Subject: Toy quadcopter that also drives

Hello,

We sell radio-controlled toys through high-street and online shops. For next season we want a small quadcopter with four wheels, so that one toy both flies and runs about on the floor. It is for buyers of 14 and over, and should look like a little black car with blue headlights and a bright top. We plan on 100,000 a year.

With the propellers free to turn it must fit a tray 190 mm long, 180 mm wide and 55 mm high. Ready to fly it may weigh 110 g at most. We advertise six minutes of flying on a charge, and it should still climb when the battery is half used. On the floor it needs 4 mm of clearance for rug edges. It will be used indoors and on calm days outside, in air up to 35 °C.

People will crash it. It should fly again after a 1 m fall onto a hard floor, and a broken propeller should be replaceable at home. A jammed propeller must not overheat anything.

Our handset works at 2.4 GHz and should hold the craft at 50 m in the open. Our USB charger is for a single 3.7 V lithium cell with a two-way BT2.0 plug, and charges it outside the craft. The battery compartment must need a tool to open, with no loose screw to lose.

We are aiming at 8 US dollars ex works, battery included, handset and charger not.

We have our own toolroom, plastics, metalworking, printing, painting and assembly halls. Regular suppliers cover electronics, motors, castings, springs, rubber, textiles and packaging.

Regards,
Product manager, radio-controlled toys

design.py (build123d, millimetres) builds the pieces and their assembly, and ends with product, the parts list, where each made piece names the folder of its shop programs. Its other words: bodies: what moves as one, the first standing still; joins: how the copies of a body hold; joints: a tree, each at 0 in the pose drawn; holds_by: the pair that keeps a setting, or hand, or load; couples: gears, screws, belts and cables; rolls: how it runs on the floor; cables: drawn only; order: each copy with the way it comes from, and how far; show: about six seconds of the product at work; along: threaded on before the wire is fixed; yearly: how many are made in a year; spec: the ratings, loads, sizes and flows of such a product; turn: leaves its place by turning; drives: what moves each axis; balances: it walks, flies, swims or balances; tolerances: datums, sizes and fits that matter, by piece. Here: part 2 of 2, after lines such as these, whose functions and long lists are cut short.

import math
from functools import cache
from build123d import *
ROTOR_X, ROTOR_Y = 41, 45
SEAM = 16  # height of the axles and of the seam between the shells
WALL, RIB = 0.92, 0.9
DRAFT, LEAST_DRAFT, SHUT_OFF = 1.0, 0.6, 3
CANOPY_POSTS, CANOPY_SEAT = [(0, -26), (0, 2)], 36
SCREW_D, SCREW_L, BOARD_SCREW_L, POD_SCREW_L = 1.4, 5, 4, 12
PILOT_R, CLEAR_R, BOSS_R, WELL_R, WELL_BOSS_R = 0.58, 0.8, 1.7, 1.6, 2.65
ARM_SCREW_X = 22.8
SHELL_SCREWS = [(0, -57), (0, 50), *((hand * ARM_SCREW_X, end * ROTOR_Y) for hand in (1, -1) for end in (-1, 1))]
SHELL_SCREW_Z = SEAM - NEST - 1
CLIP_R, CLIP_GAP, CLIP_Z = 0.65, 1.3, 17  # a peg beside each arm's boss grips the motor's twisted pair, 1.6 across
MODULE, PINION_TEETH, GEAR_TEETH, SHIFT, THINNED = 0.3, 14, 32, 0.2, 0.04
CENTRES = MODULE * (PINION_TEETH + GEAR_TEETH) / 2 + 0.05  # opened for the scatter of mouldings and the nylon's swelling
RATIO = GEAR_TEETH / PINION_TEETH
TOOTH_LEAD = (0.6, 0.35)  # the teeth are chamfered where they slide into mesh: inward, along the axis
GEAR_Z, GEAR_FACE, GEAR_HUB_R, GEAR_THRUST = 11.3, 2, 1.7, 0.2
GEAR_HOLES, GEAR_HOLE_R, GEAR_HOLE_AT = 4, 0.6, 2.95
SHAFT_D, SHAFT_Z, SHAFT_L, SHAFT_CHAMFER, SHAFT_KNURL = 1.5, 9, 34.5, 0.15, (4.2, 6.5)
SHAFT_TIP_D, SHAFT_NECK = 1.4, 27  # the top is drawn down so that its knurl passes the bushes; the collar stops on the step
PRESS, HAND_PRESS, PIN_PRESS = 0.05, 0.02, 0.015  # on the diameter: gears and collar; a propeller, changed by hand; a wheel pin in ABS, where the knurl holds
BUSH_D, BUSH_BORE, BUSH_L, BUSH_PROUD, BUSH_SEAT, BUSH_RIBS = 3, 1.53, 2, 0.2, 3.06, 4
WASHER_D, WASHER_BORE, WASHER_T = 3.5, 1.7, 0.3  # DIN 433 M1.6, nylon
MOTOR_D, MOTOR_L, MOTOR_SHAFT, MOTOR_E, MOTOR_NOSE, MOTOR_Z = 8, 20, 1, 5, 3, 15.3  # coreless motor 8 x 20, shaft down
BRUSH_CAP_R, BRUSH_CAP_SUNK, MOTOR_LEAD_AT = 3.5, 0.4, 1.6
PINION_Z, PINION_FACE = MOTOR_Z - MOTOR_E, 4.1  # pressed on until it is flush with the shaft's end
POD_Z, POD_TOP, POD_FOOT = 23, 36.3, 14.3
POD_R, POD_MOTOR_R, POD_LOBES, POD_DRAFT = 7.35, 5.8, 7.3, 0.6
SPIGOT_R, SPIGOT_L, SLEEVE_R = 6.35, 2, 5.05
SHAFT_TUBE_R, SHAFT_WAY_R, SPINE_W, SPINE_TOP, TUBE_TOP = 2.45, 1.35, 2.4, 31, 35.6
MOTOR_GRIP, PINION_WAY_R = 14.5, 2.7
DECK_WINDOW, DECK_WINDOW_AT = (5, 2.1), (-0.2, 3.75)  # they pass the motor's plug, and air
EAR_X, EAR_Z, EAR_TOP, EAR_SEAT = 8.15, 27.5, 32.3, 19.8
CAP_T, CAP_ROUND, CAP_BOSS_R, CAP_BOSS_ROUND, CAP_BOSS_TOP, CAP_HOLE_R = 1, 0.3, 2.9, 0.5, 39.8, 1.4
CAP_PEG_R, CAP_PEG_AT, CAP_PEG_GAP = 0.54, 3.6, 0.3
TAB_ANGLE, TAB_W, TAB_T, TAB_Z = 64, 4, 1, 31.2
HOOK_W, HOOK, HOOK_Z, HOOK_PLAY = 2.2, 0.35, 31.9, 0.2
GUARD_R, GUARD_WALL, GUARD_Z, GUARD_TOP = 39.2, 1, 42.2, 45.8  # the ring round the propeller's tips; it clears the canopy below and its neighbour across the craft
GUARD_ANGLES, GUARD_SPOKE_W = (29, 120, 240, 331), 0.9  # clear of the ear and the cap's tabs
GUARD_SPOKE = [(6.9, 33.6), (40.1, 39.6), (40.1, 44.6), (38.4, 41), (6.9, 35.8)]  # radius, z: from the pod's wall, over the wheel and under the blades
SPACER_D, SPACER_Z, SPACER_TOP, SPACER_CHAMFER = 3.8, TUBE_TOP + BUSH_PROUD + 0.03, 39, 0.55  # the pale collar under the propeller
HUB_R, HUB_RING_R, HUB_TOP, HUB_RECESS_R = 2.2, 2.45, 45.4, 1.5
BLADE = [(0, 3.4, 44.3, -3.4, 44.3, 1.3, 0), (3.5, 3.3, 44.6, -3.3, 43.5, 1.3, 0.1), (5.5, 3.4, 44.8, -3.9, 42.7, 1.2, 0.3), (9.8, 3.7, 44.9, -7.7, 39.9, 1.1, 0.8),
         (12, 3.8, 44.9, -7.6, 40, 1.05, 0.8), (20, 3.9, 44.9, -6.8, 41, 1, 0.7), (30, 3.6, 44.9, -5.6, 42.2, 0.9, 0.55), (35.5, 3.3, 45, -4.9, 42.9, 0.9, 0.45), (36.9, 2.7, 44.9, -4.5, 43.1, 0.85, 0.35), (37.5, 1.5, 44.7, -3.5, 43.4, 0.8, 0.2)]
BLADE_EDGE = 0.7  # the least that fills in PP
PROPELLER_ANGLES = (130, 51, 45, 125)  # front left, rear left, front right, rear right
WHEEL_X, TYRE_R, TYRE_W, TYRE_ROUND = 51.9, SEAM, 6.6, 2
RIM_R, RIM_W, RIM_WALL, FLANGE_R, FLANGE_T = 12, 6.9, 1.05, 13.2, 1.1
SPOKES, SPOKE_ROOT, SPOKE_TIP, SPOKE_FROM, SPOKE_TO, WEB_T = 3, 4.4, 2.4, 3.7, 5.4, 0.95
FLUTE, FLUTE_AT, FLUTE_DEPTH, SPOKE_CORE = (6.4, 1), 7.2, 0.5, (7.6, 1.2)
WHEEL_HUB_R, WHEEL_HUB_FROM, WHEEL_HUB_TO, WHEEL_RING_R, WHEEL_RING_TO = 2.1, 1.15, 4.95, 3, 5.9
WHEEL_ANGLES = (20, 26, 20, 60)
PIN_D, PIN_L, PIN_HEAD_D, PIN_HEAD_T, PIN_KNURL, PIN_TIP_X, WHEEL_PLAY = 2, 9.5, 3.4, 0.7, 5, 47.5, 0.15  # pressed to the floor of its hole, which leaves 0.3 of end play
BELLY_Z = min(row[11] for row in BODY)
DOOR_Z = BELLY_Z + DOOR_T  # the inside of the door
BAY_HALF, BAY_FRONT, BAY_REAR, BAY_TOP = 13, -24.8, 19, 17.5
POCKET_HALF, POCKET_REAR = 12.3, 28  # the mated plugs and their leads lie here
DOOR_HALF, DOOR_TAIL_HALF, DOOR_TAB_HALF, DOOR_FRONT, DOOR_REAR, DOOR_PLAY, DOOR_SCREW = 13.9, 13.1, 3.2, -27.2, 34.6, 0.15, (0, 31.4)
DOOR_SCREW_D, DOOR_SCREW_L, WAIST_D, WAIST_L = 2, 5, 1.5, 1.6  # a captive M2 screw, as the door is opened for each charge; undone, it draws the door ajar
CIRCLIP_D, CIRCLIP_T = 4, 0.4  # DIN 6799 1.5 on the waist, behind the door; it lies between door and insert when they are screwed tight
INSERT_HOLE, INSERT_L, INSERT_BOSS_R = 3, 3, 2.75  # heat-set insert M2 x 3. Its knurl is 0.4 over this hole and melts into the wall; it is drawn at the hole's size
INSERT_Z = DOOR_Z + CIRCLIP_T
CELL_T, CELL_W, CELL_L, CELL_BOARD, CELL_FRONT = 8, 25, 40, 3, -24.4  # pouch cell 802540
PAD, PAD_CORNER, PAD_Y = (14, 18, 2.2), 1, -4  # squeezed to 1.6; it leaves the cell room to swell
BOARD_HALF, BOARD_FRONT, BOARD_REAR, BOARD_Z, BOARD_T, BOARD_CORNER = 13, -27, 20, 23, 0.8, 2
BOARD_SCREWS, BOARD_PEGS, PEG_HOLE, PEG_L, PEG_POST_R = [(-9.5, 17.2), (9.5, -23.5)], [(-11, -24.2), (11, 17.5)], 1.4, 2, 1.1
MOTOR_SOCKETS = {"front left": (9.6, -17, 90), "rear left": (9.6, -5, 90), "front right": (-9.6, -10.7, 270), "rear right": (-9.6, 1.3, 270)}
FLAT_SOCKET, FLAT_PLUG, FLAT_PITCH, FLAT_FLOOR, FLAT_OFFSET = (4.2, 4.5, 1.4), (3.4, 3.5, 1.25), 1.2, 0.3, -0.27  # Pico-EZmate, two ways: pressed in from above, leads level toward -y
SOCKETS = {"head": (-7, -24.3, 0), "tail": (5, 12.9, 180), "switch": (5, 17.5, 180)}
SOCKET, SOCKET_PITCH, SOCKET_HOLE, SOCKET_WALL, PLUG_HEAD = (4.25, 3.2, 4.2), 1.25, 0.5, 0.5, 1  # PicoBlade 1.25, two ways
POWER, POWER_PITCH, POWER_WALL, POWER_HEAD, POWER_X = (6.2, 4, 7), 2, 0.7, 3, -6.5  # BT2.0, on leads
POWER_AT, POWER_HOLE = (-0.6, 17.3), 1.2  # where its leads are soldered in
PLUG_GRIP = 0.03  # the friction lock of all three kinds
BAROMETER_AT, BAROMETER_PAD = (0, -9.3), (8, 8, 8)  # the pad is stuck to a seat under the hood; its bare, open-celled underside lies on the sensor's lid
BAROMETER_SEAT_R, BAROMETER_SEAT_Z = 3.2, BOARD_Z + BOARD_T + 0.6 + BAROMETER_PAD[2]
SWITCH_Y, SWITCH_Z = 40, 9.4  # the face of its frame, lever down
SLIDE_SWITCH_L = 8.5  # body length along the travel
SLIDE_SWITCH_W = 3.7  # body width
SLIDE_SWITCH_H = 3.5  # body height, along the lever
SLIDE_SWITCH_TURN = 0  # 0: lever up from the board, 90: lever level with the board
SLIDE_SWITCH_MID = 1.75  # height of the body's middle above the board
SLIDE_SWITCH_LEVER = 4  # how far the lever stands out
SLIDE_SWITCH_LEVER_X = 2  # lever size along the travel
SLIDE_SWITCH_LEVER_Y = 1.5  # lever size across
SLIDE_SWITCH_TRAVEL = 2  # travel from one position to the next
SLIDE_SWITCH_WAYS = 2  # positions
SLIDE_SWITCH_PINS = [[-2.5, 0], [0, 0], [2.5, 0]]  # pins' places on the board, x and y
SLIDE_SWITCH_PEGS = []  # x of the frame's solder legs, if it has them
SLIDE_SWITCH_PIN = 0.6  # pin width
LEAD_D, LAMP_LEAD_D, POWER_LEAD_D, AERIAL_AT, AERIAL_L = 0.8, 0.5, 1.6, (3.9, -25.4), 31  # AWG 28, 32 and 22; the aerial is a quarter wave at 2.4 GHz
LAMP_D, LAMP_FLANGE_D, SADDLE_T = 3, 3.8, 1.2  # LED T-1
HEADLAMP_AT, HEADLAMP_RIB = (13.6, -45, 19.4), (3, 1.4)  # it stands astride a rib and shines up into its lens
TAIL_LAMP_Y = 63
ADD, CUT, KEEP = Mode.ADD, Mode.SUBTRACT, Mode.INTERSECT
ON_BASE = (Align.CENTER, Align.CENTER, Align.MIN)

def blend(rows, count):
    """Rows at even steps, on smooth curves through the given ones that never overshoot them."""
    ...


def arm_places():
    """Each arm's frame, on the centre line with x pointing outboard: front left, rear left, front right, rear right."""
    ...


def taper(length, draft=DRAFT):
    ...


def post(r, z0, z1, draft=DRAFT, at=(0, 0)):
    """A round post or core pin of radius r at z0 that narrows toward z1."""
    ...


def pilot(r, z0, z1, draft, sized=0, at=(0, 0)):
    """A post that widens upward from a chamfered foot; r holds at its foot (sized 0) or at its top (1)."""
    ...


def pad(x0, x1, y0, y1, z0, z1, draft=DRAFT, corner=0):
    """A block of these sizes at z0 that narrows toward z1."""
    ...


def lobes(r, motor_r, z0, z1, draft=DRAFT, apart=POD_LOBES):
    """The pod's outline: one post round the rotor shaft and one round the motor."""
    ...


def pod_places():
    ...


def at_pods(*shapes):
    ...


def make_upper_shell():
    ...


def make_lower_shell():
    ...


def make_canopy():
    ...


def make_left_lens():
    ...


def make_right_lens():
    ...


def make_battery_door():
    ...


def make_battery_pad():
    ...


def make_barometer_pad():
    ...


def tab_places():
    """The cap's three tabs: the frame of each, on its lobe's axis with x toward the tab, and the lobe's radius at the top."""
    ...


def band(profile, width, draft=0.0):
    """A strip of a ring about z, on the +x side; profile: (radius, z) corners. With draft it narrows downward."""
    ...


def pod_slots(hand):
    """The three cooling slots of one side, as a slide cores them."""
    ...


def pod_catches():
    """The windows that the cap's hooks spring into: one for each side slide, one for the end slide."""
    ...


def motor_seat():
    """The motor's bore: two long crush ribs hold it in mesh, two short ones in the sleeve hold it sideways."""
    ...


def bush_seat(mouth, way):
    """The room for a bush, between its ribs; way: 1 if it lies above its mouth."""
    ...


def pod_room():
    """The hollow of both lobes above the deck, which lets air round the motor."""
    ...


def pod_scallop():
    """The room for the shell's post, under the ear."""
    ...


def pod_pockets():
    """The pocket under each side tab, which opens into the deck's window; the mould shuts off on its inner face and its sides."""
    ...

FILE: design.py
def make_pod():
    with BuildPart() as pod:
        add(lobes(POD_R, POD_MOTOR_R, POD_Z, POD_TOP, POD_DRAFT))
        add(post(BOSS_R, EAR_Z, EAR_TOP, DRAFT, (EAR_X, 0)))
        add(pilot(SPIGOT_R, POD_Z - SPIGOT_L, POD_Z, 2, 1))
        add(post(SPIGOT_R - WALL - 0.1, POD_Z - SPIGOT_L, POD_Z, 2), mode=CUT)
        add(post(SHAFT_TUBE_R + 0.08, POD_Z, POD_FOOT, LEAST_DRAFT))
        add(pilot(SLEEVE_R, POD_FOOT, POD_Z, LEAST_DRAFT, 1, (-CENTRES, 0)))
        add(pad(-CENTRES, 0, -SPINE_W * 0.7, SPINE_W * 0.7, POD_Z, POD_FOOT, LEAST_DRAFT))
        add(pod_room(), mode=CUT)
        add(pod_scallop(), mode=CUT)
        add(pod_pockets(), mode=CUT)
        add(post(PILOT_R, EAR_Z, EAR_TOP, LEAST_DRAFT, (EAR_X, 0)), mode=CUT)
        add(motor_seat(), mode=CUT)
        add(post(PINION_WAY_R, POD_FOOT, MOTOR_Z, 0, (-CENTRES, 0)), mode=CUT)
        add([post(SHAFT_WAY_R, mouth, POD_Z, 0.5) for mouth in (POD_FOOT, TUBE_TOP)], mode=CUT)
        add([bush_seat(POD_FOOT, 1), bush_seat(TUBE_TOP, -1)], mode=CUT)
        with BuildSketch(Plane.XY.offset(POD_Z)) as windows:
            with Locations(*[(DECK_WINDOW_AT[0], hand * DECK_WINDOW_AT[1]) for hand in (1, -1)]):
                RectangleRounded(*DECK_WINDOW, 0.9)
        extrude(windows.sketch, WALL, mode=CUT)
        for place, r in tab_places():
            floor = r - TAB_T - 0.05
            add(place * band([(floor, TAB_Z - 0.3), (r + 1, TAB_Z - 0.3), (r + 1, POD_TOP + 0.5), (floor - taper(5.2, LEAST_DRAFT), POD_TOP + 0.5)], TAB_W + 0.4, DRAFT), mode=CUT)
        add(pod_catches(), mode=CUT)
        add([pod_slots(hand) for hand in (1, -1)], mode=CUT)
        add([Rot(0, 0, angle) * band(GUARD_SPOKE, GUARD_SPOKE_W, -LEAST_DRAFT) for angle in GUARD_ANGLES])
        add(post(GUARD_R + GUARD_WALL, GUARD_Z, GUARD_TOP, LEAST_DRAFT).cut(post(GUARD_R, GUARD_Z - 1, GUARD_TOP + 1, -LEAST_DRAFT)))
    return pod.part


def cap_windows():
    """The openings over the hooks, through which the mould forms their catching faces."""
    top = POD_TOP + 2
    lean = taper(top - HOOK_Z, SHUT_OFF)
    return [place * band([(r - TAB_T - 0.75, HOOK_Z), (r - TAB_T, HOOK_Z), (r - TAB_T + 0.04, top), (r - TAB_T - 0.75 - lean, top)], HOOK_W + 2 * lean, SHUT_OFF) for place, r in tab_places()]


def button(r, z0, z1, draft, at=(0, 0), edge=CAP_ROUND):
    """A post with a rounded top edge."""
    with BuildPart(mode=Mode.PRIVATE) as round_post:
        add(post(r, z0, z1, draft, at))
        fillet(round_post.edges().group_by(Axis.Z)[-1], edge)
    return round_post.part


def make_pod_cap():
    top, motor = POD_TOP + CAP_T, (-POD_LOBES, 0)
    with BuildPart() as cap:
        add(button(tab_places()[0][1], POD_TOP, top, 0))
        add(button(tab_places()[2][1], POD_TOP, top, 0, motor))
        add(button(CAP_BOSS_R, top, CAP_BOSS_TOP, DRAFT, motor, CAP_BOSS_ROUND))
        add(post(CAP_BOSS_R - CAP_T, POD_TOP, CAP_BOSS_TOP - CAP_T, DRAFT, motor), mode=CUT)
        add(post(CAP_HOLE_R, top, CAP_BOSS_TOP, 0, motor), mode=CUT)
        add(post(SPACER_D / 2 + 0.3, POD_TOP, top, 0), mode=CUT)
        add([post(CAP_PEG_R, POD_TOP, MOTOR_Z + MOTOR_L + CAP_PEG_GAP, 0, (-CENTRES, hand * CAP_PEG_AT)) for hand in (1, -1)])  # over the can's rim: the motor cannot rise out of mesh
        for place, r in tab_places():
            inner = r - TAB_T
            add(place * band([(inner + 0.04, TAB_Z), (r - 0.04, TAB_Z), (r, POD_TOP), (inner, POD_TOP)], TAB_W, DRAFT))
            add(place * band([(inner + 0.05, TAB_Z + 0.1), (inner + 0.3, TAB_Z + 0.1), (inner + 0.3, HOOK_Z), (inner - HOOK, HOOK_Z), (inner - HOOK, HOOK_Z - 0.12)], HOOK_W - 0.2))
        add(cap_windows(), mode=CUT)
    return cap.part


def gear_outline(teeth, shift):
    """Involute teeth of 20 degrees, one of them along +x."""
    pitch_r, pressure = MODULE * teeth / 2, math.radians(20)
    base, root, tip = pitch_r * math.cos(pressure), pitch_r + MODULE * (shift - 1.25), pitch_r + MODULE * (shift + 1)
    thick = MODULE * (math.pi / 2 + 2 * shift * math.tan(pressure)) - THINNED

    def point(r, tooth, side):
        roll = math.acos(min(base / r, 1))
        angle = 2 * math.pi * tooth / teeth + side * (thick / 2 / pitch_r + math.tan(pressure) - pressure - math.tan(roll) + roll)
        return Vector(r * math.cos(angle), r * math.sin(angle))

    radii, edges = [root + (tip - root) * k / 4 for k in range(5)], []
    for k in range(teeth):
        edges += [Edge.make_spline([point(r, k, -1) for r in radii]), Edge.make_line(point(tip, k, -1), point(tip, k, 1)),
                  Edge.make_spline([point(r, k, 1) for r in radii[::-1]]), Edge.make_line(point(root, k, 1), point(root, k + 1, -1))]
    return Face(Wire(edges))


def pressed_bore(shaft, z0, z1, tight=PRESS):
    """A bore that grips a shaft, with a lead-in at z0."""
    r, way = (shaft - tight) / 2, math.copysign(1, z1 - z0)
    with BuildPart(mode=Mode.PRIVATE) as bore:
        with BuildSketch(Plane.XZ) as profile:
            Polygon((0, z0), (r + 0.15, z0), (r, z0 + 0.3 * way), (r, z1), (0, z1), align=None)
        revolve(profile.sketch, Axis.Z)
    return bore.part


def tooth_chamfer(teeth, shift, z, way):
    """What is left off the teeth at their end z; way: 1 if that is the top."""
    tip, (inward, along) = MODULE * (teeth / 2 + shift + 1), TOOTH_LEAD
    with BuildPart(mode=Mode.PRIVATE) as corner:
        with BuildSketch(Plane.XZ) as profile:
            Polygon((tip - inward, z), (tip + inward, z), (tip + inward, z - 2 * way * along), align=None)
        revolve(profile.sketch, Axis.Z)
    return corner.part


def make_rotor_gear():
    top = GEAR_Z + GEAR_FACE + GEAR_THRUST
    with BuildPart() as gear:
        with BuildSketch(Plane.XY.offset(GEAR_Z)) as wheel:
            add(gear_outline(GEAR_TEETH, -SHIFT))
            with PolarLocations(GEAR_HOLE_AT, GEAR_HOLES):
                Circle(GEAR_HOLE_R, mode=CUT)
        extrude(wheel.sketch, GEAR_FACE)
        add(tooth_chamfer(GEAR_TEETH, -SHIFT, GEAR_Z + GEAR_FACE, 1), mode=CUT)
        add(post(GEAR_HUB_R, GEAR_Z, SHAFT_Z))
        add(post(GEAR_HUB_R, GEAR_Z + GEAR_FACE, top))
        add(pressed_bore(SHAFT_D, top, SHAFT_Z), mode=CUT)
    return gear.part


def make_pinion():
    with BuildPart() as pinion:
        with BuildSketch(Plane.XY.offset(PINION_Z)) as wheel:
            add(gear_outline(PINION_TEETH, SHIFT))
        extrude(wheel.sketch, PINION_FACE)
        add(tooth_chamfer(PINION_TEETH, SHIFT, PINION_Z, -1), mode=CUT)
        add(pressed_bore(MOTOR_SHAFT, PINION_Z + PINION_FACE, PINION_Z), mode=CUT)
    return pinion.part


def shaft_profile():
    r, tip, c = SHAFT_D / 2, SHAFT_TIP_D / 2, SHAFT_CHAMFER
    return [(0, 0), (r - c, 0), (r, c), (r, SHAFT_NECK), (tip, SHAFT_NECK + c), (tip, SHAFT_L - c), (tip - c, SHAFT_L), (0, SHAFT_L)]


def make_rotor_shaft():
    with BuildPart() as shaft:
        with BuildSketch(Plane.XZ) as profile:
            Polygon(*shaft_profile(), align=None)
        revolve(profile.sketch, Axis.Z)
    return shaft.part


def make_shaft_collar():
    with BuildPart() as collar:
        add(post(SPACER_D / 2, SPACER_TOP, SPACER_Z, LEAST_DRAFT))
        chamfer(collar.edges().filter_by(GeomType.CIRCLE), SPACER_CHAMFER)  # below, it bears on the bush alone; above, a fork gets under the propeller
        add(pressed_bore(SHAFT_TIP_D, SPACER_Z, SPACER_TOP), mode=CUT)
    return collar.part


def blade_rows():
    """Both blades of propeller B from tip to tip, each row from its +y edge to its -y edge."""
    other = [(-x, -ty, tz, -ly, lz, thick, camber) for x, ly, lz, ty, tz, thick, camber in BLADE[:0:-1]]
    return blend(other + BLADE, 61)


def blade_wire(x, y0, z0, y1, z1, thick, camber):
    top, under = ([Vector(x, y0, z0 + s * BLADE_EDGE / 2), Vector(x, (y0 + y1) / 2, (z0 + z1) / 2 + 2 * camber + s * (thick - BLADE_EDGE / 2)), Vector(x, y1, z1 + s * BLADE_EDGE / 2)] for s in (1, -1))
    return Wire([Edge.make_bezier(*top), Edge.make_line(top[2], under[2]), Edge.make_bezier(*under[::-1]), Edge.make_line(under[0], top[0])])


def hub_recess():
    return post(HUB_RECESS_R, HUB_TOP + 1, SHAFT_Z + SHAFT_L - 0.1)


@cache
def make_propeller_b():
    blades = Solid.make_loft([blade_wire(*row) for row in blade_rows()])
    with BuildPart() as propeller:
        add(post(HUB_RING_R, BLADE[0][2], HUB_TOP, 2))
        fillet(propeller.edges().group_by(Axis.Z)[-1], 0.2)
        add(post(HUB_R + 0.08, BLADE[0][2], SPACER_TOP))
        add(blades)
        add(hub_recess(), mode=CUT)
        add(pressed_bore(SHAFT_TIP_D, SPACER_TOP, HUB_TOP, HAND_PRESS), mode=CUT)
    return propeller.part


def make_propeller_a():
    other = make_propeller_b()
    with BuildPart() as propeller:
        add(other)
        mirror(about=Plane.XZ, mode=Mode.REPLACE)
    return propeller.part


def make_rim():
    bore, inner, under = (PIN_D + WHEEL_PLAY) / 2, RIM_R - RIM_WALL, RIM_W - FLANGE_T
    with BuildPart() as rim:
        with BuildSketch(Plane.XZ) as profile:
            Polygon((inner + 0.07, 0), (RIM_R - 0.2, 0), (RIM_R - 0.06, 0.4), (RIM_R, under), (FLANGE_R, under), (FLANGE_R, RIM_W - 0.25), (FLANGE_R - 0.25, RIM_W), (inner + 0.45, RIM_W), (inner + 0.1, RIM_W - 0.5), (inner + 0.05, SPOKE_FROM),
                    (WHEEL_RING_R, SPOKE_FROM), (WHEEL_RING_R - 0.1, WHEEL_RING_TO), (PIN_HEAD_D / 2 + 0.35, WHEEL_RING_TO), (PIN_HEAD_D / 2 + 0.25, WHEEL_HUB_TO), (bore, WHEEL_HUB_TO), (bore, WHEEL_HUB_FROM + 0.3),
                    (bore + 0.15, WHEEL_HUB_FROM), (WHEEL_HUB_R, WHEEL_HUB_FROM), (WHEEL_HUB_R + 0.05, SPOKE_FROM - WEB_T), (inner + 0.03, SPOKE_FROM - WEB_T), align=None)
        revolve(profile.sketch, Axis.Z)
        with BuildSketch(Plane.XY.offset(SPOKE_FROM)) as spokes:
            with PolarLocations(0, SPOKES):
                Polygon((1.9, -SPOKE_ROOT / 2), (6, -SPOKE_TIP * 0.65), (inner + 0.6, -SPOKE_TIP / 2), (inner + 0.6, SPOKE_TIP / 2), (6, SPOKE_TIP * 0.65), (1.9, SPOKE_ROOT / 2), align=None)
        extrude(spokes.sketch, SPOKE_TO - SPOKE_FROM, taper=4)
        add(post(PIN_HEAD_D / 2 + 0.27, WHEEL_HUB_TO, RIM_W, -7), mode=CUT)
        with BuildSketch(Plane.XY.offset(SPOKE_TO)) as flutes:
            with PolarLocations(FLUTE_AT, SPOKES):
                SlotOverall(*FLUTE)
        extrude(flutes.sketch, -FLUTE_DEPTH, mode=CUT)
        with BuildSketch(Plane.XY.offset(SPOKE_FROM - WEB_T)) as backs:  # the spokes are cored from behind
            with PolarLocations(FLUTE_AT - 0.5, SPOKES):
                SlotOverall(*SPOKE_CORE)
        extrude(backs.sketch, SPOKE_TO - FLUTE_DEPTH - WALL - SPOKE_FROM + WEB_T, taper=3, mode=CUT)
    return rim.part


def make_tyre():
    under = RIM_W - FLANGE_T
    with BuildPart() as tyre:
        with BuildSketch(Plane.XZ) as profile:
            Polygon((RIM_R + 0.02, 0), (TYRE_R, 0), (TYRE_R, TYRE_W), (FLANGE_R + 0.2, TYRE_W), (FLANGE_R + 0.1, under), (RIM_R + 0.02, under), align=None)
            fillet(profile.vertices().group_by(Axis.X)[-1], TYRE_ROUND)
        revolve(profile.sketch, Axis.Z)
    return tyre.part


def make_wheel_pin():
    with BuildPart() as pin:
        with BuildSketch(Plane.XZ) as profile:
            Polygon(*pin_profile(), align=None)
        revolve(profile.sketch, Axis.Z)
    return pin.part


def pin_profile():
    r, head = PIN_D / 2, PIN_HEAD_D / 2
    return [(0, 0), (r - 0.2, 0), (r, 0.35), (r, PIN_L - 0.1), (r + 0.1, PIN_L), (head, PIN_L), (head, PIN_L + PIN_HEAD_T - 0.3), (head - 0.5, PIN_L + PIN_HEAD_T), (0, PIN_L + PIN_HEAD_T)]


def socket_place(name):
    x, y, turn = {**SOCKETS, **MOTOR_SOCKETS}[name]
    return Pos(x, y, BOARD_Z + BOARD_T) * Rot(0, 0, turn)


def make_control_board():
    with BuildPart() as board:
        with BuildSketch() as plan:
            with Locations((0, (BOARD_FRONT + BOARD_REAR) / 2)):
                RectangleRounded(2 * BOARD_HALF, BOARD_REAR - BOARD_FRONT, BOARD_CORNER)
            with Locations(*BOARD_SCREWS):
                Circle(CLEAR_R, mode=CUT)
            with Locations(*BOARD_PEGS):
                Circle(PEG_HOLE / 2, mode=CUT)
            with Locations(*[Location((x, y), turn) for x, y, turn in SOCKETS.values()]):
                with GridLocations(SOCKET_PITCH, 0, 2, 1):
                    Circle(SOCKET_HOLE / 2, mode=CUT)
            with Locations(POWER_AT):
                with GridLocations(POWER_PITCH, 0, 2, 1):
                    Circle(POWER_HOLE / 2, mode=CUT)
        extrude(plan.sketch, BOARD_T)
    return board.part


# Bought parts


def make_motor_can():
    with BuildPart() as can:
        with Locations((0, 0, -MOTOR_L / 2)):
            Cylinder(MOTOR_D / 2, MOTOR_L)
        fillet(can.edges().group_by(Axis.Z)[-1], 0.4)
        with Locations((0, 0, 0.2)):
            Cylinder(MOTOR_NOSE / 2, 0.6)
        with Locations((0, 0, -MOTOR_L)):
            Cylinder(BRUSH_CAP_R, 2 * BRUSH_CAP_SUNK, mode=CUT)  # the brush cap lies inside the rim
        with PolarLocations(MOTOR_D * 0.3, 3, 90):
            Hole(0.35, 0.6)  # vent dimples
        with Locations((0, 0, 0.5)):
            Hole(MOTOR_SHAFT / 2 + 0.03, MOTOR_L - 1.5)
    return can.part


def make_motor_shaft():
    with BuildPart() as shaft:
        with Locations((0, 0, MOTOR_E)):
            Cylinder(MOTOR_SHAFT / 2, MOTOR_E + MOTOR_L - 3, align=(Align.CENTER, Align.CENTER, Align.MAX))
        chamfer(shaft.edges().group_by(Axis.Z)[-1], 0.1)
    return shaft.part


def ring(outside, bore, length):
    with BuildPart() as part:
        Cylinder(outside / 2, length, align=ON_BASE)
        Hole(bore / 2)
    return part.part


def make_bush():
    return ring(BUSH_D, BUSH_BORE, BUSH_L)


def make_thrust_washer():
    return ring(WASHER_D, WASHER_BORE, WASHER_T)


def tapping_screw(length):
    r = SCREW_D / 2
    with BuildPart() as screw:
        with BuildSketch(Plane.XZ) as profile:
            Polygon((0, -length), (0.15, -length), (r, 1.12 - length), (r, 0), (1.35, 0), (1.35, 0.67), (0.95, 1.16), (0, 1.16), align=None)
        revolve(profile.sketch, Axis.Z)
        with Locations((0, 0, 1.16)):
            Box(1.4, 0.35, 1.2, mode=CUT)
            Box(0.35, 1.4, 1.2, mode=CUT)
    return screw.part


def make_screw():
    return tapping_screw(SCREW_L)


def make_board_screw():
    return tapping_screw(BOARD_SCREW_L)


def make_pod_screw():
    return tapping_screw(POD_SCREW_L)


def make_door_screw():
    r, waist = DOOR_SCREW_D / 2, WAIST_D / 2
    with BuildPart() as screw:
        with BuildSketch(Plane.XZ) as profile:
            Polygon((0, -DOOR_SCREW_L), (r - 0.25, -DOOR_SCREW_L), (r, 0.24 - DOOR_SCREW_L), (r, -WAIST_L), (waist, -WAIST_L), (waist, 0), (2 * r, 0), (2 * r, 0.72), (1.2, 1.6), (0, 1.6), align=None)
        revolve(profile.sketch, Axis.Z)
        with Locations((0, 0, 1.6)):
            Box(2, 0.5, 1.8, mode=CUT)
            Box(0.5, 2, 1.8, mode=CUT)
    return screw.part


def make_door_clip():
    with BuildPart() as clip:
        with BuildSketch() as plan:
            Circle(CIRCLIP_D / 2)
            Circle(WAIST_D / 2, mode=CUT)
            Rectangle(CIRCLIP_D, 0.85 * WAIST_D, align=(Align.MIN, Align.CENTER), mode=CUT)
        extrude(plan.sketch, CIRCLIP_T)
    return clip.part


def make_door_insert():
    with BuildPart() as insert:
        Cylinder(INSERT_HOLE / 2, INSERT_L, align=(Align.CENTER, Align.CENTER, Align.MAX))
        Hole(DOOR_SCREW_D / 2)
    return insert.part


def flat_plug(grown):
    """A motor's plug, or its room in the socket: two cut corners let it in one way round only."""
    wide, long = FLAT_PLUG[0] / 2 + grown, FLAT_PLUG[1] / 2 + grown
    with BuildPart(mode=Mode.PRIVATE) as housing:
        with BuildSketch(Plane((0, FLAT_OFFSET, FLAT_FLOOR))) as plan:
            Polygon((-wide, -long), (wide, -long), (wide, long - 0.6), (wide - 0.6, long), (0.6 - wide, long), (-wide, long - 0.6), align=None)
        extrude(plan.sketch, FLAT_PLUG[2])
    return housing.part


def make_motor_socket():
    with BuildPart() as housing:
        with Locations((0, FLAT_OFFSET, 0)):
            Box(*FLAT_SOCKET, align=ON_BASE)
        add(flat_plug(0), mode=CUT)
        add(pad(-FLAT_PITCH, FLAT_PITCH, -FLAT_SOCKET[1], 0, FLAT_FLOOR + 0.2, FLAT_SOCKET[2], 0), mode=CUT)  # the leads leave here
    return housing.part


def make_motor_plug():
    with BuildPart() as housing:
        add(flat_plug(PLUG_GRIP / 2))
    return housing.part


def keyed_nose(size, wall):
    """The plug's nose, or the socket's mouth: two cut corners let it in one way round only."""
    long, wide = size[0] / 2 - wall, size[1] / 2 - wall
    with BuildPart(mode=Mode.PRIVATE) as nose:
        with BuildSketch(Plane.XY.offset(1)) as plan:
            Polygon((-long, -wide), (long, -wide), (long, wide - 0.6), (long - 0.6, wide), (0.6 - long, wide), (-long, wide - 0.6), align=None)
        extrude(plan.sketch, size[2] - 1)
    return nose.part


def socket(size, wall, pitch=0, hole=0):
    with BuildPart() as housing:
        Box(*size, align=ON_BASE)
        add(keyed_nose(size, wall), mode=CUT)
        if hole:
            with GridLocations(pitch, 0, 2, 1):
                Cylinder(hole / 2 - 0.08, BOARD_T + 1, align=(Align.CENTER, Align.CENTER, Align.MAX))
    return housing.part


def plug(size, wall, head):
    with BuildPart() as housing:
        add(keyed_nose(size, wall - PLUG_GRIP / 2))
        with Locations((0, 0, size[2])):
            Box(size[0], size[1] - wall, head, align=ON_BASE)
    return housing.part


def make_socket():
    return socket(SOCKET, SOCKET_WALL, SOCKET_PITCH, SOCKET_HOLE)


def make_plug():
    return plug(SOCKET, SOCKET_WALL, PLUG_HEAD)


def make_battery_socket():
    return socket(POWER, POWER_WALL)


def make_battery_plug():
    return plug(POWER, POWER_WALL, POWER_HEAD)


def make_battery():
    with BuildPart() as cell:
        Box(CELL_W, CELL_L, CELL_T, align=(Align.CENTER, Align.MIN, Align.MIN))
        fillet(cell.edges().filter_by(Axis.Y), 0.3 * CELL_T)
        with Locations((0, CELL_L + CELL_BOARD / 2, CELL_T / 2)):
            Box(CELL_W - 3, CELL_BOARD, 4.5)  # protection board under tape
    return cell.part


def make_slide_switch_body():
    run = SLIDE_SWITCH_TRAVEL * (SLIDE_SWITCH_WAYS - 1)
    with BuildPart() as body:
        with Locations(Location((0, 0, SLIDE_SWITCH_MID), (SLIDE_SWITCH_TURN, 0, 0))):
            Box(SLIDE_SWITCH_L - 0.4, SLIDE_SWITCH_W - 0.4, SLIDE_SWITCH_H)  # base
            with Locations((0, 0, 0.4)):
                Box(SLIDE_SWITCH_L, SLIDE_SWITCH_W, SLIDE_SWITCH_H - 0.8)  # steel frame folded round it
            with Locations((0, 0, SLIDE_SWITCH_H / 2)):
                Box(SLIDE_SWITCH_LEVER_X + run + 0.2, SLIDE_SWITCH_LEVER_Y + 0.2, 2, mode=Mode.SUBTRACT)
        with Locations(*[(x, y, -1.2) for x, y in SLIDE_SWITCH_PINS]):
            Box(SLIDE_SWITCH_PIN, 0.4, 4)
        for x in SLIDE_SWITCH_PEGS:
            with Locations((x, 0, -1)):
                Box(0.3, 1.1, 4)
    return body.part


def make_slide_switch_lever():
    with BuildPart() as lever:
        with Locations(Location((-SLIDE_SWITCH_TRAVEL * (SLIDE_SWITCH_WAYS - 1) / 2, 0, SLIDE_SWITCH_MID), (SLIDE_SWITCH_TURN, 0, 0))):
            with Locations((0, 0, SLIDE_SWITCH_H / 2 - 0.95)):
                Box(SLIDE_SWITCH_LEVER_X, SLIDE_SWITCH_LEVER_Y, SLIDE_SWITCH_LEVER + 0.95, align=(Align.CENTER, Align.CENTER, Align.MIN))
    return lever.part


def make_lamp():
    with BuildPart() as lamp:
        Cylinder(LAMP_D / 2, 5.16, align=ON_BASE)
        fillet(lamp.edges().group_by(Axis.Z)[-1], LAMP_D / 2 - 0.05)
        Cylinder(LAMP_FLANGE_D / 2, 1, align=ON_BASE)
        with GridLocations(2.5, 0, 2, 1):
            Box(0.5, 0.5, 4, align=(Align.CENTER, Align.CENTER, Align.MAX))
    return lamp.part


CORNERS = ("front left", "rear left", "front right", "rear right")
CLOCKWISE = ("front left", "rear right")  # propellers A, seen from above
UPSIDE_DOWN = Rot(180, 0, 0)
WHEEL_PLACES = [place * Pos(WHEEL_X, 0, SEAM) * Rot(0, 90, 0) * Rot(0, 0, 90 + angle) for place, angle in zip(arm_places(), WHEEL_ANGLES)]
PROPELLER_PLACES = {name: Pos(place.position) * Rot(0, 0, angle) for name, place, angle in zip(CORNERS, pod_places(), PROPELLER_ANGLES)}
MOTOR_PLACE = Pos(-CENTRES, 0, MOTOR_Z) * UPSIDE_DOWN
POWER_PLACE = Pos(POWER_X, POCKET_REAR - 0.3 - POWER[0] / 2, DOOR_Z + POWER[1] / 2) * Rot(0, 90, 90)
SWITCH_PLACE = Pos(0, SWITCH_Y, SWITCH_Z + SLIDE_SWITCH_H) * UPSIDE_DOWN
LAMP_PLACES = [*(Pos(hand * HEADLAMP_AT[0], *HEADLAMP_AT[1:]) * Rot(0, 0, 90) for hand in (1, -1)), Pos(0, TAIL_LAMP_Y, SEAM) * Rot(-90, 0, 0)]
CELL_Z = BAY_TOP - CELL_T
MOTOR_PLACES = {name: place * MOTOR_PLACE for name, place in zip(CORNERS, pod_places())}

if __name__ == "__main__":
    pod, cap, gear, pinion, shaft, collar = make_pod(), make_pod_cap(), make_rotor_gear(), make_pinion(), make_rotor_shaft(), make_shaft_collar()
    propeller_a, propeller_b, rim, tyre, pin = make_propeller_a(), make_propeller_b(), make_rim(), make_tyre(), make_wheel_pin()
    can, motor_shaft, bush, washer, screw, pod_screw = make_motor_can(), make_motor_shaft(), make_bush(), make_thrust_washer(), make_screw(), make_pod_screw()
    board_screw, board_socket, board_plug, lamp = make_board_screw(), make_socket(), make_plug(), make_lamp()
    motor_socket, motor_plug = make_motor_socket(), make_motor_plug()
    assembly = Compound(children=[
        make_lower_shell(),  # Lower shell-1
        make_upper_shell(),  # Upper shell-1
        make_canopy(),  # Canopy-1
        make_left_lens(),  # Left lens-1
        make_right_lens(),  # Right lens-1
        make_battery_door(),  # Battery door-1
        Pos(0, PAD_Y, DOOR_Z) * make_battery_pad(),  # Battery pad-1

        Pos(0, CELL_FRONT, CELL_Z) * make_battery(),  # Battery-1
        Pos(0, 0, BOARD_Z) * make_control_board(),  # Control board-1
        Pos(*BAROMETER_AT, BAROMETER_SEAT_Z) * UPSIDE_DOWN * make_barometer_pad(),  # Barometer pad-1
        POWER_PLACE * make_battery_socket(),  # Battery socket-1
        POWER_PLACE * make_battery_plug(),  # Battery plug-1
        SWITCH_PLACE * make_slide_switch_body(),  # Power switch-1
        SWITCH_PLACE * make_slide_switch_lever(),  # Switch lever-1
        *[socket_place(name) * board_socket for name in SOCKETS],  # Socket
        *[socket_place(name) * board_plug for name in SOCKETS],  # Plug
        *[socket_place(name) * motor_socket for name in CORNERS],  # Motor socket
        *[socket_place(name) * motor_plug for name in CORNERS],  # Motor plug
        *[place * lamp for place in LAMP_PLACES[:2]],  # Headlamp
        LAMP_PLACES[2] * lamp,  # Tail lamp-1
        *at_pods(pod),  # Pod
        *at_pods(cap),  # Pod cap
        *[MOTOR_PLACES[name] * can for name in CORNERS if name in CLOCKWISE],  # Motor A
        *[MOTOR_PLACES[name] * can for name in CORNERS if name not in CLOCKWISE],  # Motor B
        *[MOTOR_PLACES[name] * motor_shaft for name in CORNERS if name in CLOCKWISE],  # Motor shaft A
        *[MOTOR_PLACES[name] * motor_shaft for name in CORNERS if name not in CLOCKWISE],  # Motor shaft B
        *at_pods(Pos(-CENTRES, 0) * Rot(0, 0, 180 / PINION_TEETH) * pinion),  # Pinion
        *at_pods(gear),  # Rotor gear
        *at_pods(Pos(0, 0, SHAFT_Z) * shaft),  # Rotor shaft
        *at_pods(Pos(0, 0, GEAR_Z + GEAR_FACE + GEAR_THRUST) * washer),  # Thrust washer
        *at_pods(Pos(0, 0, POD_FOOT - BUSH_PROUD) * bush, Pos(0, 0, TUBE_TOP + BUSH_PROUD - BUSH_L) * bush),  # Bush
        *at_pods(collar),  # Shaft collar
        *[PROPELLER_PLACES[name] * propeller_a for name in CORNERS if name in CLOCKWISE],  # Propeller A
        *[PROPELLER_PLACES[name] * propeller_b for name in CORNERS if name not in CLOCKWISE],  # Propeller B
        *[place * rim for place in WHEEL_PLACES],  # Rim
        *[place * tyre for place in WHEEL_PLACES],  # Tyre
        *[place * Pos(0, 0, PIN_TIP_X - WHEEL_X) * pin for place in WHEEL_PLACES],  # Wheel pin
        *at_pods(Pos(EAR_X, 0, EAR_SEAT) * UPSIDE_DOWN * pod_screw),  # Pod screw
        *[Pos(*at, SHELL_SCREW_Z) * UPSIDE_DOWN * screw for at in SHELL_SCREWS],  # Shell screw
        *[Pos(*at, CANOPY_SEAT - 1.8) * UPSIDE_DOWN * screw for at in CANOPY_POSTS],  # Canopy screw
        *[Pos(*at, BOARD_Z + BOARD_T) * board_screw for at in BOARD_SCREWS],  # Board screw
        Pos(*DOOR_SCREW, INSERT_Z) * UPSIDE_DOWN * make_door_insert(),  # Door insert-1
        Pos(*DOOR_SCREW, DOOR_Z) * make_door_clip(),  # Door clip-1
        Pos(*DOOR_SCREW, BELLY_Z) * UPSIDE_DOWN * make_door_screw(),  # Door screw-1
    ])


def copies(name, count):
    return [f"{name}-{k + 1}" for k in range(count)]


def wire(d, colour, points, start=None, end=(0, 0, -1)):
    """A lead on the frame through these points; start and end: the way it runs there."""
    points = [Vector(p) for p in points]
    ways = [Vector(start) if start else points[1] - points[0], *((b - a).normalized() + (c - b).normalized() for a, b, c in zip(points, points[1:], points[2:])), Vector(end)]
    return {"d": d, "finish": f"{colour} plastic", "through": [["frame", [round(v, 2) for v in p], [round(v, 3) for v in w.normalized()]] for p, w in zip(points, ways)]}


def plug_way(name, pole, up=0.0):
    """Where a lead enters its plug; pole 1 is the plus."""
    return (socket_place(name) * Pos(-pole * SOCKET_PITCH / 2, 0, SOCKET[2] + PLUG_HEAD + up)).position


def motor_lead(name, place, pole):
    """From the brush cap through the deck's window, past the sleeve into the arm's clip, and with a bow of slack to its plug; pole 1 is the plus."""
    hand, end = math.copysign(1, place.position.X), math.copysign(1, place.position.Y)
    side = -hand * end  # of the pod, toward the craft's middle
    near, clip, gap = pole == side, ARM_SCREW_X - ROTOR_X, BOSS_R + 0.05 + CLIP_GAP / 2
    brush = MOTOR_Z + MOTOR_L - BRUSH_CAP_SUNK
    if near:
        in_pod = [(-CENTRES, MOTOR_LEAD_AT, brush), (-4.5, 2.8, 35.8), (-2.1, 4, 34), (-1.2, 3.9, 29.5), (-1.1, 3.8, 23), (-2.5, 4.7, 18.9), (-CENTRES, 5.6, 17.6), (-12.5, 4.3, 18.6), (clip, gap - 0.24, 19.9)]
    else:
        in_pod = [(-CENTRES, -MOTOR_LEAD_AT, brush), (-5.2, 0.3, 35.8), (-3, 2.1, 35.7), (-0.8, 3.4, 33.8), (0, 3.8, 29.5), (0, 3.8, 23), (-1.8, 5.3, 18.3), (-CENTRES, 6.5, 17.4), (-12.5, 5.1, 18), (clip, gap + 0.24, 19.2)]
    points = [(place * Pos(x, side * y, z)).position for x, y, z in in_pod]
    if end < 0:
        bow = [(16.5, -41.5, 19.6), (9.5, -39.5, 21), (6.5, -34.5, 22), (10.5, -30, 22), (16.5, -26.5, 22.5)]
    else:
        bow = [(16, 42, 19.6), (12.5, 37.5, 21), (13.4, 30, 21.5), (14.4, 21, 22), (15.6, 11, 22.5)]
    socket, mouth = socket_place(name), FLAT_OFFSET - FLAT_PLUG[1] / 2
    way, out = ((socket * Pos(-pole * FLAT_PITCH / 2, y, FLAT_FLOOR + FLAT_PLUG[2] / 2)).position for y in (mouth, mouth - 1))
    turn = 3.4 + 0.9 * (not near)
    colour = ("red", "blue") if name in CLOCKWISE else ("white", "black")
    run = [*(Vector(hand * x, y, z - 0.9 * (not near)) for x, y, z in bow), out + (hand * turn, end * (turn + 1), -0.5), out + (hand * 0.7 * turn, end * 0.3 * turn, 0), way]
    return wire(LEAD_D, colour[pole < 0], [*points, *run], points[1] - points[0] + (0, 0, 1), way - out)


def lamp_leg(k, pole):
    return (LAMP_PLACES[k] * Pos(1.25 * pole, 0, -4)).position


def power_way(pole, end):
    """Where a lead leaves the cell's plug (end 1) or the board's socket (end 0)."""
    return (POWER_PLACE * Pos(-pole * POWER_PITCH / 2, 0, end * (POWER[2] + POWER_HEAD))).position


def other_leads():
    leads = []
    for pole, colour in ((1, "red"), (-1, "black")):
        for k, hand in enumerate((1, -1)):  # both headlamps share one plug
            way, leg = plug_way("head", pole), lamp_leg(k, pole)
            leads.append(wire(LAMP_LEAD_D, colour, [leg, leg + (-2.2 * hand, 0.4 * pole, -2.2), leg + (hand * (pole - 7), 2.5, -0.5), (way.X + 4.5 + 2 * hand, -37, 23 + pole / 2), way + (1.4 + 0.9 * hand, -5.5, 1), way + (0.3 * hand, -2, 2), way], (0, 0, -1)))
        way = plug_way("tail", pole)
        leads.append(wire(LAMP_LEAD_D, colour, [lamp_leg(2, pole), (2.4 + pole, 54.5, 17.5 + pole / 2), (way.X, 48, 21), (way.X, 34, 27), (way.X + 1, 20, 30.6), way + (0.3, 2, 2.1), way], (0, -1, 0)))
        way, pin = plug_way("switch", pole), (SWITCH_PLACE * Pos(*SLIDE_SWITCH_PINS[1 + (pole < 0)], -3.2)).position
        leads.append(wire(LAMP_LEAD_D, colour, [pin, pin + (0.3, -2, 7), (way.X - 1.5, 28, 29), way + (-0.2, 2.2, 1.8), way], (0, 0, 1)))
        way, cell = power_way(pole, 1), Vector(9.6 - 0.9 * pole, CELL_FRONT + CELL_L + CELL_BOARD, CELL_Z + CELL_T / 2 - 1.2)
        leads.append(wire(POWER_LEAD_D, colour, [cell, way], (0, 1, -0.25), (-1, 0, -0.1)))
        way, hole, bend = power_way(pole, 0), Vector(POWER_AT[0] - pole * POWER_PITCH / 2, POWER_AT[1], BOARD_Z + BOARD_T), 3 * POWER_LEAD_D
        half = (Vector(way.X - bend, way.Y, hole.Z) - hole) / 2  # the arch above the board is the slack that lets the socket be drawn out of the bay
        arch_over = [hole + half * (1 - math.cos(k * math.pi / 6)) + (0, 0, 0.9 * half.length * math.sin(k * math.pi / 6)) for k in range(7)]
        leads.append(wire(POWER_LEAD_D, colour, [*arch_over, way + (-bend, 0, bend + 1.5), *(way + (-bend * math.sin(a), 0, bend * (1 - math.cos(a))) for a in (math.pi / 2, math.pi / 3, math.pi / 6, 0))], (0, 0, 1), (1, 0, 0)))
    x, y = AERIAL_AT
    return leads + [wire(LAMP_LEAD_D, "white", [(x, y, BOARD_Z + BOARD_T), (x, y - 2.5, BOARD_Z + 3.2), (x, y - AERIAL_L + 2, BOARD_Z + 3.2)], (0, 0, 1), (0, -1, 0))]


UP, DOWN = [0, 0, 1], [0, 0, -1]
PROPELLERS, MOTORS, MOTOR_SHAFTS = ({name: f"{piece} {copy}" for name, copy in zip(CORNERS, ("A-1", "B-1", "B-2", "A-2"))} for piece in ("Propeller", "Motor", "Motor shaft"))
BOARD_SOCKETS = [*copies("Socket", len(SOCKETS)), *copies("Motor socket", len(CORNERS))]
BOARD_PLUGS = [*copies("Plug", len(SOCKETS)), *copies("Motor plug", len(CORNERS))]
BLACK = "#1b1c20 plastic"
# Two part numbers, wired alike. Seen from its shaft's end, which is from below, a motor turns as its propeller does from above.
MOTOR = {hand: f"coreless motor 8 x 20, shaft 1, 3.7 V, 48000 rpm, {sense}" for hand, sense in (("A", "clockwise, red and blue leads"), ("B", "anticlockwise, white and black leads"))}
SLIDE_SWITCH = "slide switch SPDT, 8.5 x 3.7, 2 mm travel, lever 4"
ROTOR_RPM = 12700  # with its propeller, at full throttle on a cell of 3.7 V; it hovers at 11150


def put(names, way=None, travel=30):
    return {"put": [names] if isinstance(names, str) else names, **({"from": way, "travel": travel} if way else {})}


def pod_steps(k, name):
    """The motor is pressed in first; the gear then slides into mesh without force."""
    return {"group": f"pod {k}", "steps": [
        put(f"Pod-{k}"), put(f"Bush-{2 * k - 1}", DOWN, 12), put(f"Bush-{2 * k}", UP, 6),
        {"group": f"motor {k}", "steps": [put([MOTORS[name], MOTOR_SHAFTS[name]]), put(f"Pinion-{k}", DOWN, 6)]},
        put(f"@motor {k}", UP, 36),
        {"group": f"shaft {k}", "steps": [put(f"Rotor gear-{k}"), put(f"Rotor shaft-{k}", UP, 8), put(f"Thrust washer-{k}", UP, 32)]},
        put(f"@shaft {k}", DOWN, 36), put(f"Shaft collar-{k}", UP, 10), put(f"Pod cap-{k}", UP, 14)]}


def wheel_steps(k):
    out = [1 if k < 3 else -1, 0, 0]
    return [{"group": f"wheel {k}", "steps": [put(f"Rim-{k}"), put(f"Tyre-{k}", [-out[0], 0, 0], 9), put(f"Wheel pin-{k}", out, 12)]}, put(f"@wheel {k}", out, 14)]


def spin(turns, **more):
    """All four rotors, each its own way round."""
    return {**{f"{name} rotor": 360 * turns * (-1 if name in CLOCKWISE else 1) for name in CORNERS}, **more}


product = {
    "name": "Flying car: toy quadcopter drone with wheels",
    "yearly": 100000,
    "pieces": {
        "Lower shell": {"folder": "lower_shell", "material": "ABS", "finish": BLACK},
        "Upper shell": {"folder": "upper_shell", "material": "ABS", "finish": BLACK},
        "Canopy": {"folder": "canopy", "material": "ABS", "finish": "#d4d8de paint"},
        "Left lens": {"folder": "left_lens", "material": "PC", "finish": "#1272c4 plastic"},
        "Right lens": {"folder": "right_lens", "material": "PC", "finish": "#1272c4 plastic"},
        "Battery door": {"folder": "battery_door", "material": "ABS", "finish": BLACK},
        "Battery pad": {"folder": "battery_pad", "material": "foam", "finish": "black foam"},
        "Barometer pad": {"folder": "barometer_pad", "material": "foam", "finish": "black foam"},
        "Control board": {"folder": "control_board", "material": "FR4", "finish": "green"},
        "Pod": {"folder": "pod", "material": "PC-ABS", "finish": BLACK},  # a heat-resistant grade: its ribs hold the hot motor can
        "Pod cap": {"folder": "pod_cap", "material": "ABS", "finish": BLACK},
        "Pinion": {"folder": "pinion", "material": "acetal (POM)", "finish": "white plastic"},
        "Rotor gear": {"folder": "rotor_gear", "material": "PA6", "finish": "white plastic"},
        "Rotor shaft": {"folder": "rotor_shaft", "material": "stainless steel 304", "finish": "steel"},
        "Shaft collar": {"folder": "shaft_collar", "material": "acetal (POM)", "finish": "#aab0b8 plastic"},
        "Propeller A": {"folder": "propeller_a", "material": "PP", "finish": "#2a2d31 plastic"},
        "Propeller B": {"folder": "propeller_b", "material": "PP", "finish": "#2a2d31 plastic"},
        "Rim": {"folder": "rim", "material": "ABS", "finish": BLACK},
        "Tyre": {"folder": "tyre", "material": "foam", "finish": "black foam"},
        "Wheel pin": {"folder": "wheel_pin", "material": "cold-heading steel C10C", "finish": "black zinc steel"},
        **{f"Motor {hand}": {"bought": name, "material": "steel, nickel plated", "finish": "nickel", "grams": 4.66} for hand, name in MOTOR.items()},
        **{f"Motor shaft {hand}": {"bought": name, "material": "stainless steel", "finish": "steel", "grams": 0.18} for hand, name in MOTOR.items()},
        "Bush": {"bought": "sintered bronze bush 1.5 x 3 x 2, oiled", "material": "sintered bronze", "finish": "bronze", "grams": 0.07},
        "Thrust washer": {"bought": "plastic washer DIN 433 M1.6, 1.7 x 3.5 x 0.3, nylon", "material": "nylon", "finish": "white plastic", "grams": 0.002},
        "Battery": {"bought": "lithium polymer pouch cell 802540, 3.7 V, 0.8 Ah, 25C, with protection board and thermistor", "material": "foil pouch, lithium polymer", "finish": "silver foil", "grams": 18},
        "Battery socket": {"bought": "BT2.0 socket on AWG 22 leads, 2 ways, 9 A", "material": "nylon", "finish": "white plastic", "grams": 0.3},
        "Battery plug": {"bought": "BT2.0 plug, 2 ways, 9 A", "material": "nylon", "finish": "white plastic", "grams": 0.3},
        "Socket": {"bought": "PicoBlade 1.25 board socket, 2 ways, 1 A", "material": "nylon", "finish": "white plastic", "grams": 0.06},
        "Plug": {"bought": "PicoBlade 1.25 plug, 2 ways, 1 A", "material": "nylon", "finish": "white plastic", "grams": 0.04},
        "Motor socket": {"bought": "Pico-EZmate 78171 board socket, 2 ways, 3 A", "material": "nylon", "finish": "black plastic", "grams": 0.04},
        "Motor plug": {"bought": "Pico-EZmate 78172 plug, 2 ways, 3 A", "material": "nylon", "finish": "black plastic", "grams": 0.02},
        "Power switch": {"bought": SLIDE_SWITCH, "material": "zinc steel", "finish": "zinc steel", "grams": 0.24},
        "Switch lever": {"bought": SLIDE_SWITCH, "material": "pom", "finish": "black plastic", "grams": 0.04},
        "Headlamp": {"bought": "LED 3", "finish": "clear"},
        "Tail lamp": {"bought": "LED 3", "finish": "red plastic"},
        "Pod screw": {"bought": f"TAPPING {SCREW_D}x{POD_SCREW_L}"},
        "Board screw": {"bought": f"TAPPING {SCREW_D}x{BOARD_SCREW_L}"},
        **{name: {"bought": f"TAPPING {SCREW_D}x{SCREW_L}"} for name in ("Shell screw", "Canopy screw")},
        "Door insert": {"bought": f"INSERT M{DOOR_SCREW_D}x{INSERT_L}"},
        "Door screw": {"bought": f"captive screw M{DOOR_SCREW_D} x {DOOR_SCREW_L}, pan head, cross recess, waist {WAIST_D}", "material": "zinc steel", "finish": "zinc steel",
                       "threads": [{"male": True, "d": DOOR_SCREW_D, "pitch": 0.4, "from": [0, 0, -WAIST_L], "to": [0, 0, -DOOR_SCREW_L]}]},
        "Door clip": {"bought": f"DIN6799 {WAIST_D}"},
    },
    # A thrust washer lies loose between gear and bush; it is listed with its rotor
    "bodies": {
        "frame": ["Lower shell-1", "Upper shell-1"],
        **{f"{name} rotor": [f"Rotor shaft-{k}", f"Rotor gear-{k}", f"Thrust washer-{k}", f"Shaft collar-{k}", PROPELLERS[name]] for k, name in enumerate(CORNERS, 1)},
        **{f"{name} motor": [MOTOR_SHAFTS[name], f"Pinion-{k}"] for k, name in enumerate(CORNERS, 1)},
        **{f"{name} wheel": [f"Rim-{k}", f"Tyre-{k}"] for k, name in enumerate(CORNERS, 1)},
        "switch": ["Switch lever-1"],
    },
    "joins": [
        *(join for k, name in enumerate(CORNERS, 1) for join in (
            [f"Bush-{2 * k - 1}", f"Pod-{k}", "press"], [f"Bush-{2 * k}", f"Pod-{k}", "press"], [MOTORS[name], f"Pod-{k}", "press"], [f"Pod cap-{k}", f"Pod-{k}", "snap"],
            [f"Pinion-{k}", MOTOR_SHAFTS[name], "press"], [f"Rotor gear-{k}", f"Rotor shaft-{k}", "press"], [f"Shaft collar-{k}", f"Rotor shaft-{k}", "press"], [PROPELLERS[name], f"Rotor shaft-{k}", "press"],
            [f"Tyre-{k}", f"Rim-{k}", "glue"], [f"Wheel pin-{k}", "Lower shell-1", "press"])),
        *([f"{side} lens-1", "Upper shell-1", "glue"] for side in ("Left", "Right")),
        *([copy, "Lower shell-1", "glue"] for copy in ("Headlamp-1", "Headlamp-2", "Tail lamp-1", "Power switch-1")),
        ["Battery pad-1", "Battery door-1", "glue"], ["Barometer pad-1", "Upper shell-1", "glue"],
        *([copy, "Control board-1", "solder"] for copy in BOARD_SOCKETS),
        ["Door insert-1", "Lower shell-1", "press"],  # knurled, and melted in
        ["Door clip-1", "Door screw-1", "snap"],
        *([a, b, "press"] for a, b in zip(("Battery plug-1", *BOARD_PLUGS), ("Battery socket-1", *BOARD_SOCKETS))),
    ],
    "joints": [
        *({"name": f"{name} rotor", "type": "hinge", "on": "frame", "moves": f"{name} rotor", "at": list((place * Pos(0, 0, POD_Z)).position), "axis": UP} for name, place in zip(CORNERS, pod_places())),
        *({"name": f"{name} motor", "type": "hinge", "on": "frame", "moves": f"{name} motor", "at": list((place * MOTOR_PLACE).position), "axis": UP} for name, place in zip(CORNERS, pod_places())),
        *({"name": f"{name} wheel", "type": "hinge", "on": "frame", "moves": f"{name} wheel", "at": list((place * Pos(0, 0, RIM_W / 2)).position), "axis": [1, 0, 0]} for name, place in zip(CORNERS, WHEEL_PLACES)),
        {"name": "switch", "type": "slide", "on": "frame", "moves": "switch", "at": [0, SWITCH_Y, SWITCH_Z], "axis": [1, 0, 0], "range": [0, SLIDE_SWITCH_TRAVEL], "holds_by": ["Switch lever-1", "Power switch-1"]},
    ],
    "couples": [{"follows": f"{name} motor", "drive": f"{name} rotor", "ratio": -RATIO, "between": [f"Pinion-{k}", f"Rotor gear-{k}"]} for k, name in enumerate(CORNERS, 1)],
    # The motor (0.58 ohm, and 0.15 in switches, shunt and leads) gives 0.72 mN m an ampere beyond its 0.13 A, and the gears pass nine tenths: rated is its listed 1.8 A, peak 2 A at full throttle.
    # On a cell of 3.7 V the four rotors lift 148 g in free air, 1.5 times the weight, and 126 g after the wash on arms, hood and guards; on 4 V, 166 g in free air. Hovering takes 2.2 mN m and 1.6 A.
    "drives": [{"joint": f"{name} rotor", "by": [MOTORS[name], MOTOR_SHAFTS[name]], "rated": 0.0024, "peak": 0.0028, "speed": 6 * ROTOR_RPM} for name in CORNERS],
    # With a bush 0.08 out of place either way, the teeth keep 0.05 of backlash and a contact ratio of 1.1. The pinion is 0.02 tight at the least.
    "tolerances": {
        "Pod": {"features": [{"at": [0, 0, z], "d": BUSH_SEAT, "size": [-0.04, 0.04], "position": 0.16} for z in (POD_FOOT + 1, TUBE_TOP - 1)]},
        "Pinion": {"features": [{"at": [0, 0, PINION_Z + 1], "size": [-0.03, 0.03]}]},
        "Rim": {"features": [{"at": [(PIN_D + WHEEL_PLAY) / 2, 0, SPOKE_FROM], "size": [-0.04, 0.04]}]},
    },
    "rolls": {"along": [0, -1, 0], "wheels": [[f"{name} wheel", f"Tyre-{k}"] for k, name in enumerate(CORNERS, 1)]},
    "balances": True,
    # Rails: the cell, 3.7 V, 8.1 A at full throttle (9 A when it is fresh), by its plug to J8, the 10 A fuse F1 and the main switch Q6; VBAT, behind Q6, for the motors;
    # VSW, 80 mA, by the 0.5 A fuse F2 and the slide switch at J7, for lamps and regulator; +3V0, regulator U1, 30 mA, for controller, radio and sensors.
    # Q6 is closed only while the controller holds it so. The slide switch, the stop command or a current that no pulse accounts for opens it.
    # The cell's own board cuts it off when it is overcharged, run down, shorted or, by its thermistor, hot; so it needs two leads only. It is charged outside the craft.
    # Motors, 2 A each at full throttle, by their own pair of leads: front left Q1 at J1, rear left Q2 at J2, front right Q3 at J3, rear right Q4 at J4.
    # Each has a shunt that the controller reads. A blocked rotor would draw over 5 A: all four are cut after 50 ms over 2.8 A, or over twice what the pulse width accounts for.
    # Lamps, from VSW through Q5: both headlamps at J5, the tail lamp at J6. The inertial sensor and the barometer are on the board. The stop command comes by radio, through the wire aerial.
    # The motors come with twisted leads 115 long and their plugs on. The arms' clips keep the slack in the body, away from the gears. The twist is not drawn
    "cables": [*(motor_lead(name, place, pole) for name, place in zip(CORNERS, pod_places()) for pole in (1, -1)), *other_leads()],
    "order": [
        put("Lower shell-1"), put("Door insert-1", DOWN, 8),
        *(step for k in range(1, 5) for step in wheel_steps(k)),
        put(["Power switch-1", "Switch lever-1"], UP),
        put(["Headlamp-1", "Headlamp-2", "Tail lamp-1"], UP),
        {"group": "board", "steps": [put("Control board-1"), put(BOARD_SOCKETS, UP, 6)]},
        put("@board", UP), put(copies("Board screw", 2), UP, 12),
        {"group": "top", "steps": [
            put("Upper shell-1"), put(["Left lens-1", "Right lens-1"], DOWN), put("Canopy-1", UP), put(copies("Canopy screw", 2), DOWN), put("Barometer pad-1", DOWN),
            *(step for k, name in enumerate(CORNERS, 1) for step in (pod_steps(k, name), put(f"@pod {k}", UP, 36))), put(copies("Pod screw", 4), DOWN)]},
        # Each motor's plug has dropped through its pod's window, and its leads lie in the arm's clip; the plugs go in here, with the top held above.
        put(BOARD_PLUGS, UP, 8),
        put("@top", UP, 40), put(copies("Shell screw", len(SHELL_SCREWS)), DOWN, 16),
        put(list(PROPELLERS.values()), UP, 10),
        # The socket's leads are soldered to the board beforehand and it is fed down through the roof; it is mated outside the bay, then stowed
        {"group": "connector", "steps": [put("Battery socket-1"), put("Battery plug-1", [1, 0, 0], 8)]},
        put("Battery-1", DOWN, 16), put("@connector", DOWN, 12),
        {"group": "door", "steps": [put("Battery door-1"), put("Battery pad-1", UP, 5), put("Door screw-1", DOWN, 10), put("Door clip-1", [-1, 0, 0], 6)]},
        {"put": ["@door"], "turn": {"at": [0, DOOR_FRONT, BELLY_Z], "axis": [1, 0, 0], "angle": -20}, "from": [0, 0.94, -0.34], "travel": 20},
    ],
    "show": [
        {"move": {"switch": SLIDE_SWITCH_TRAVEL}, "seconds": 0.4}, {"light": True, "seconds": 0.4},
        {"move": spin(2), "seconds": 1.2},
        {"move": spin(8, roll=140), "seconds": 2, "steady": True},
        {"move": spin(14, roll=0), "seconds": 2, "steady": True},
    ],
    "spec": {"size": [162, 170, 46], "grams": 98, "volts": 3.7, "watts": 24, "run_hours": 0.1, "rpm": ROTOR_RPM},
}
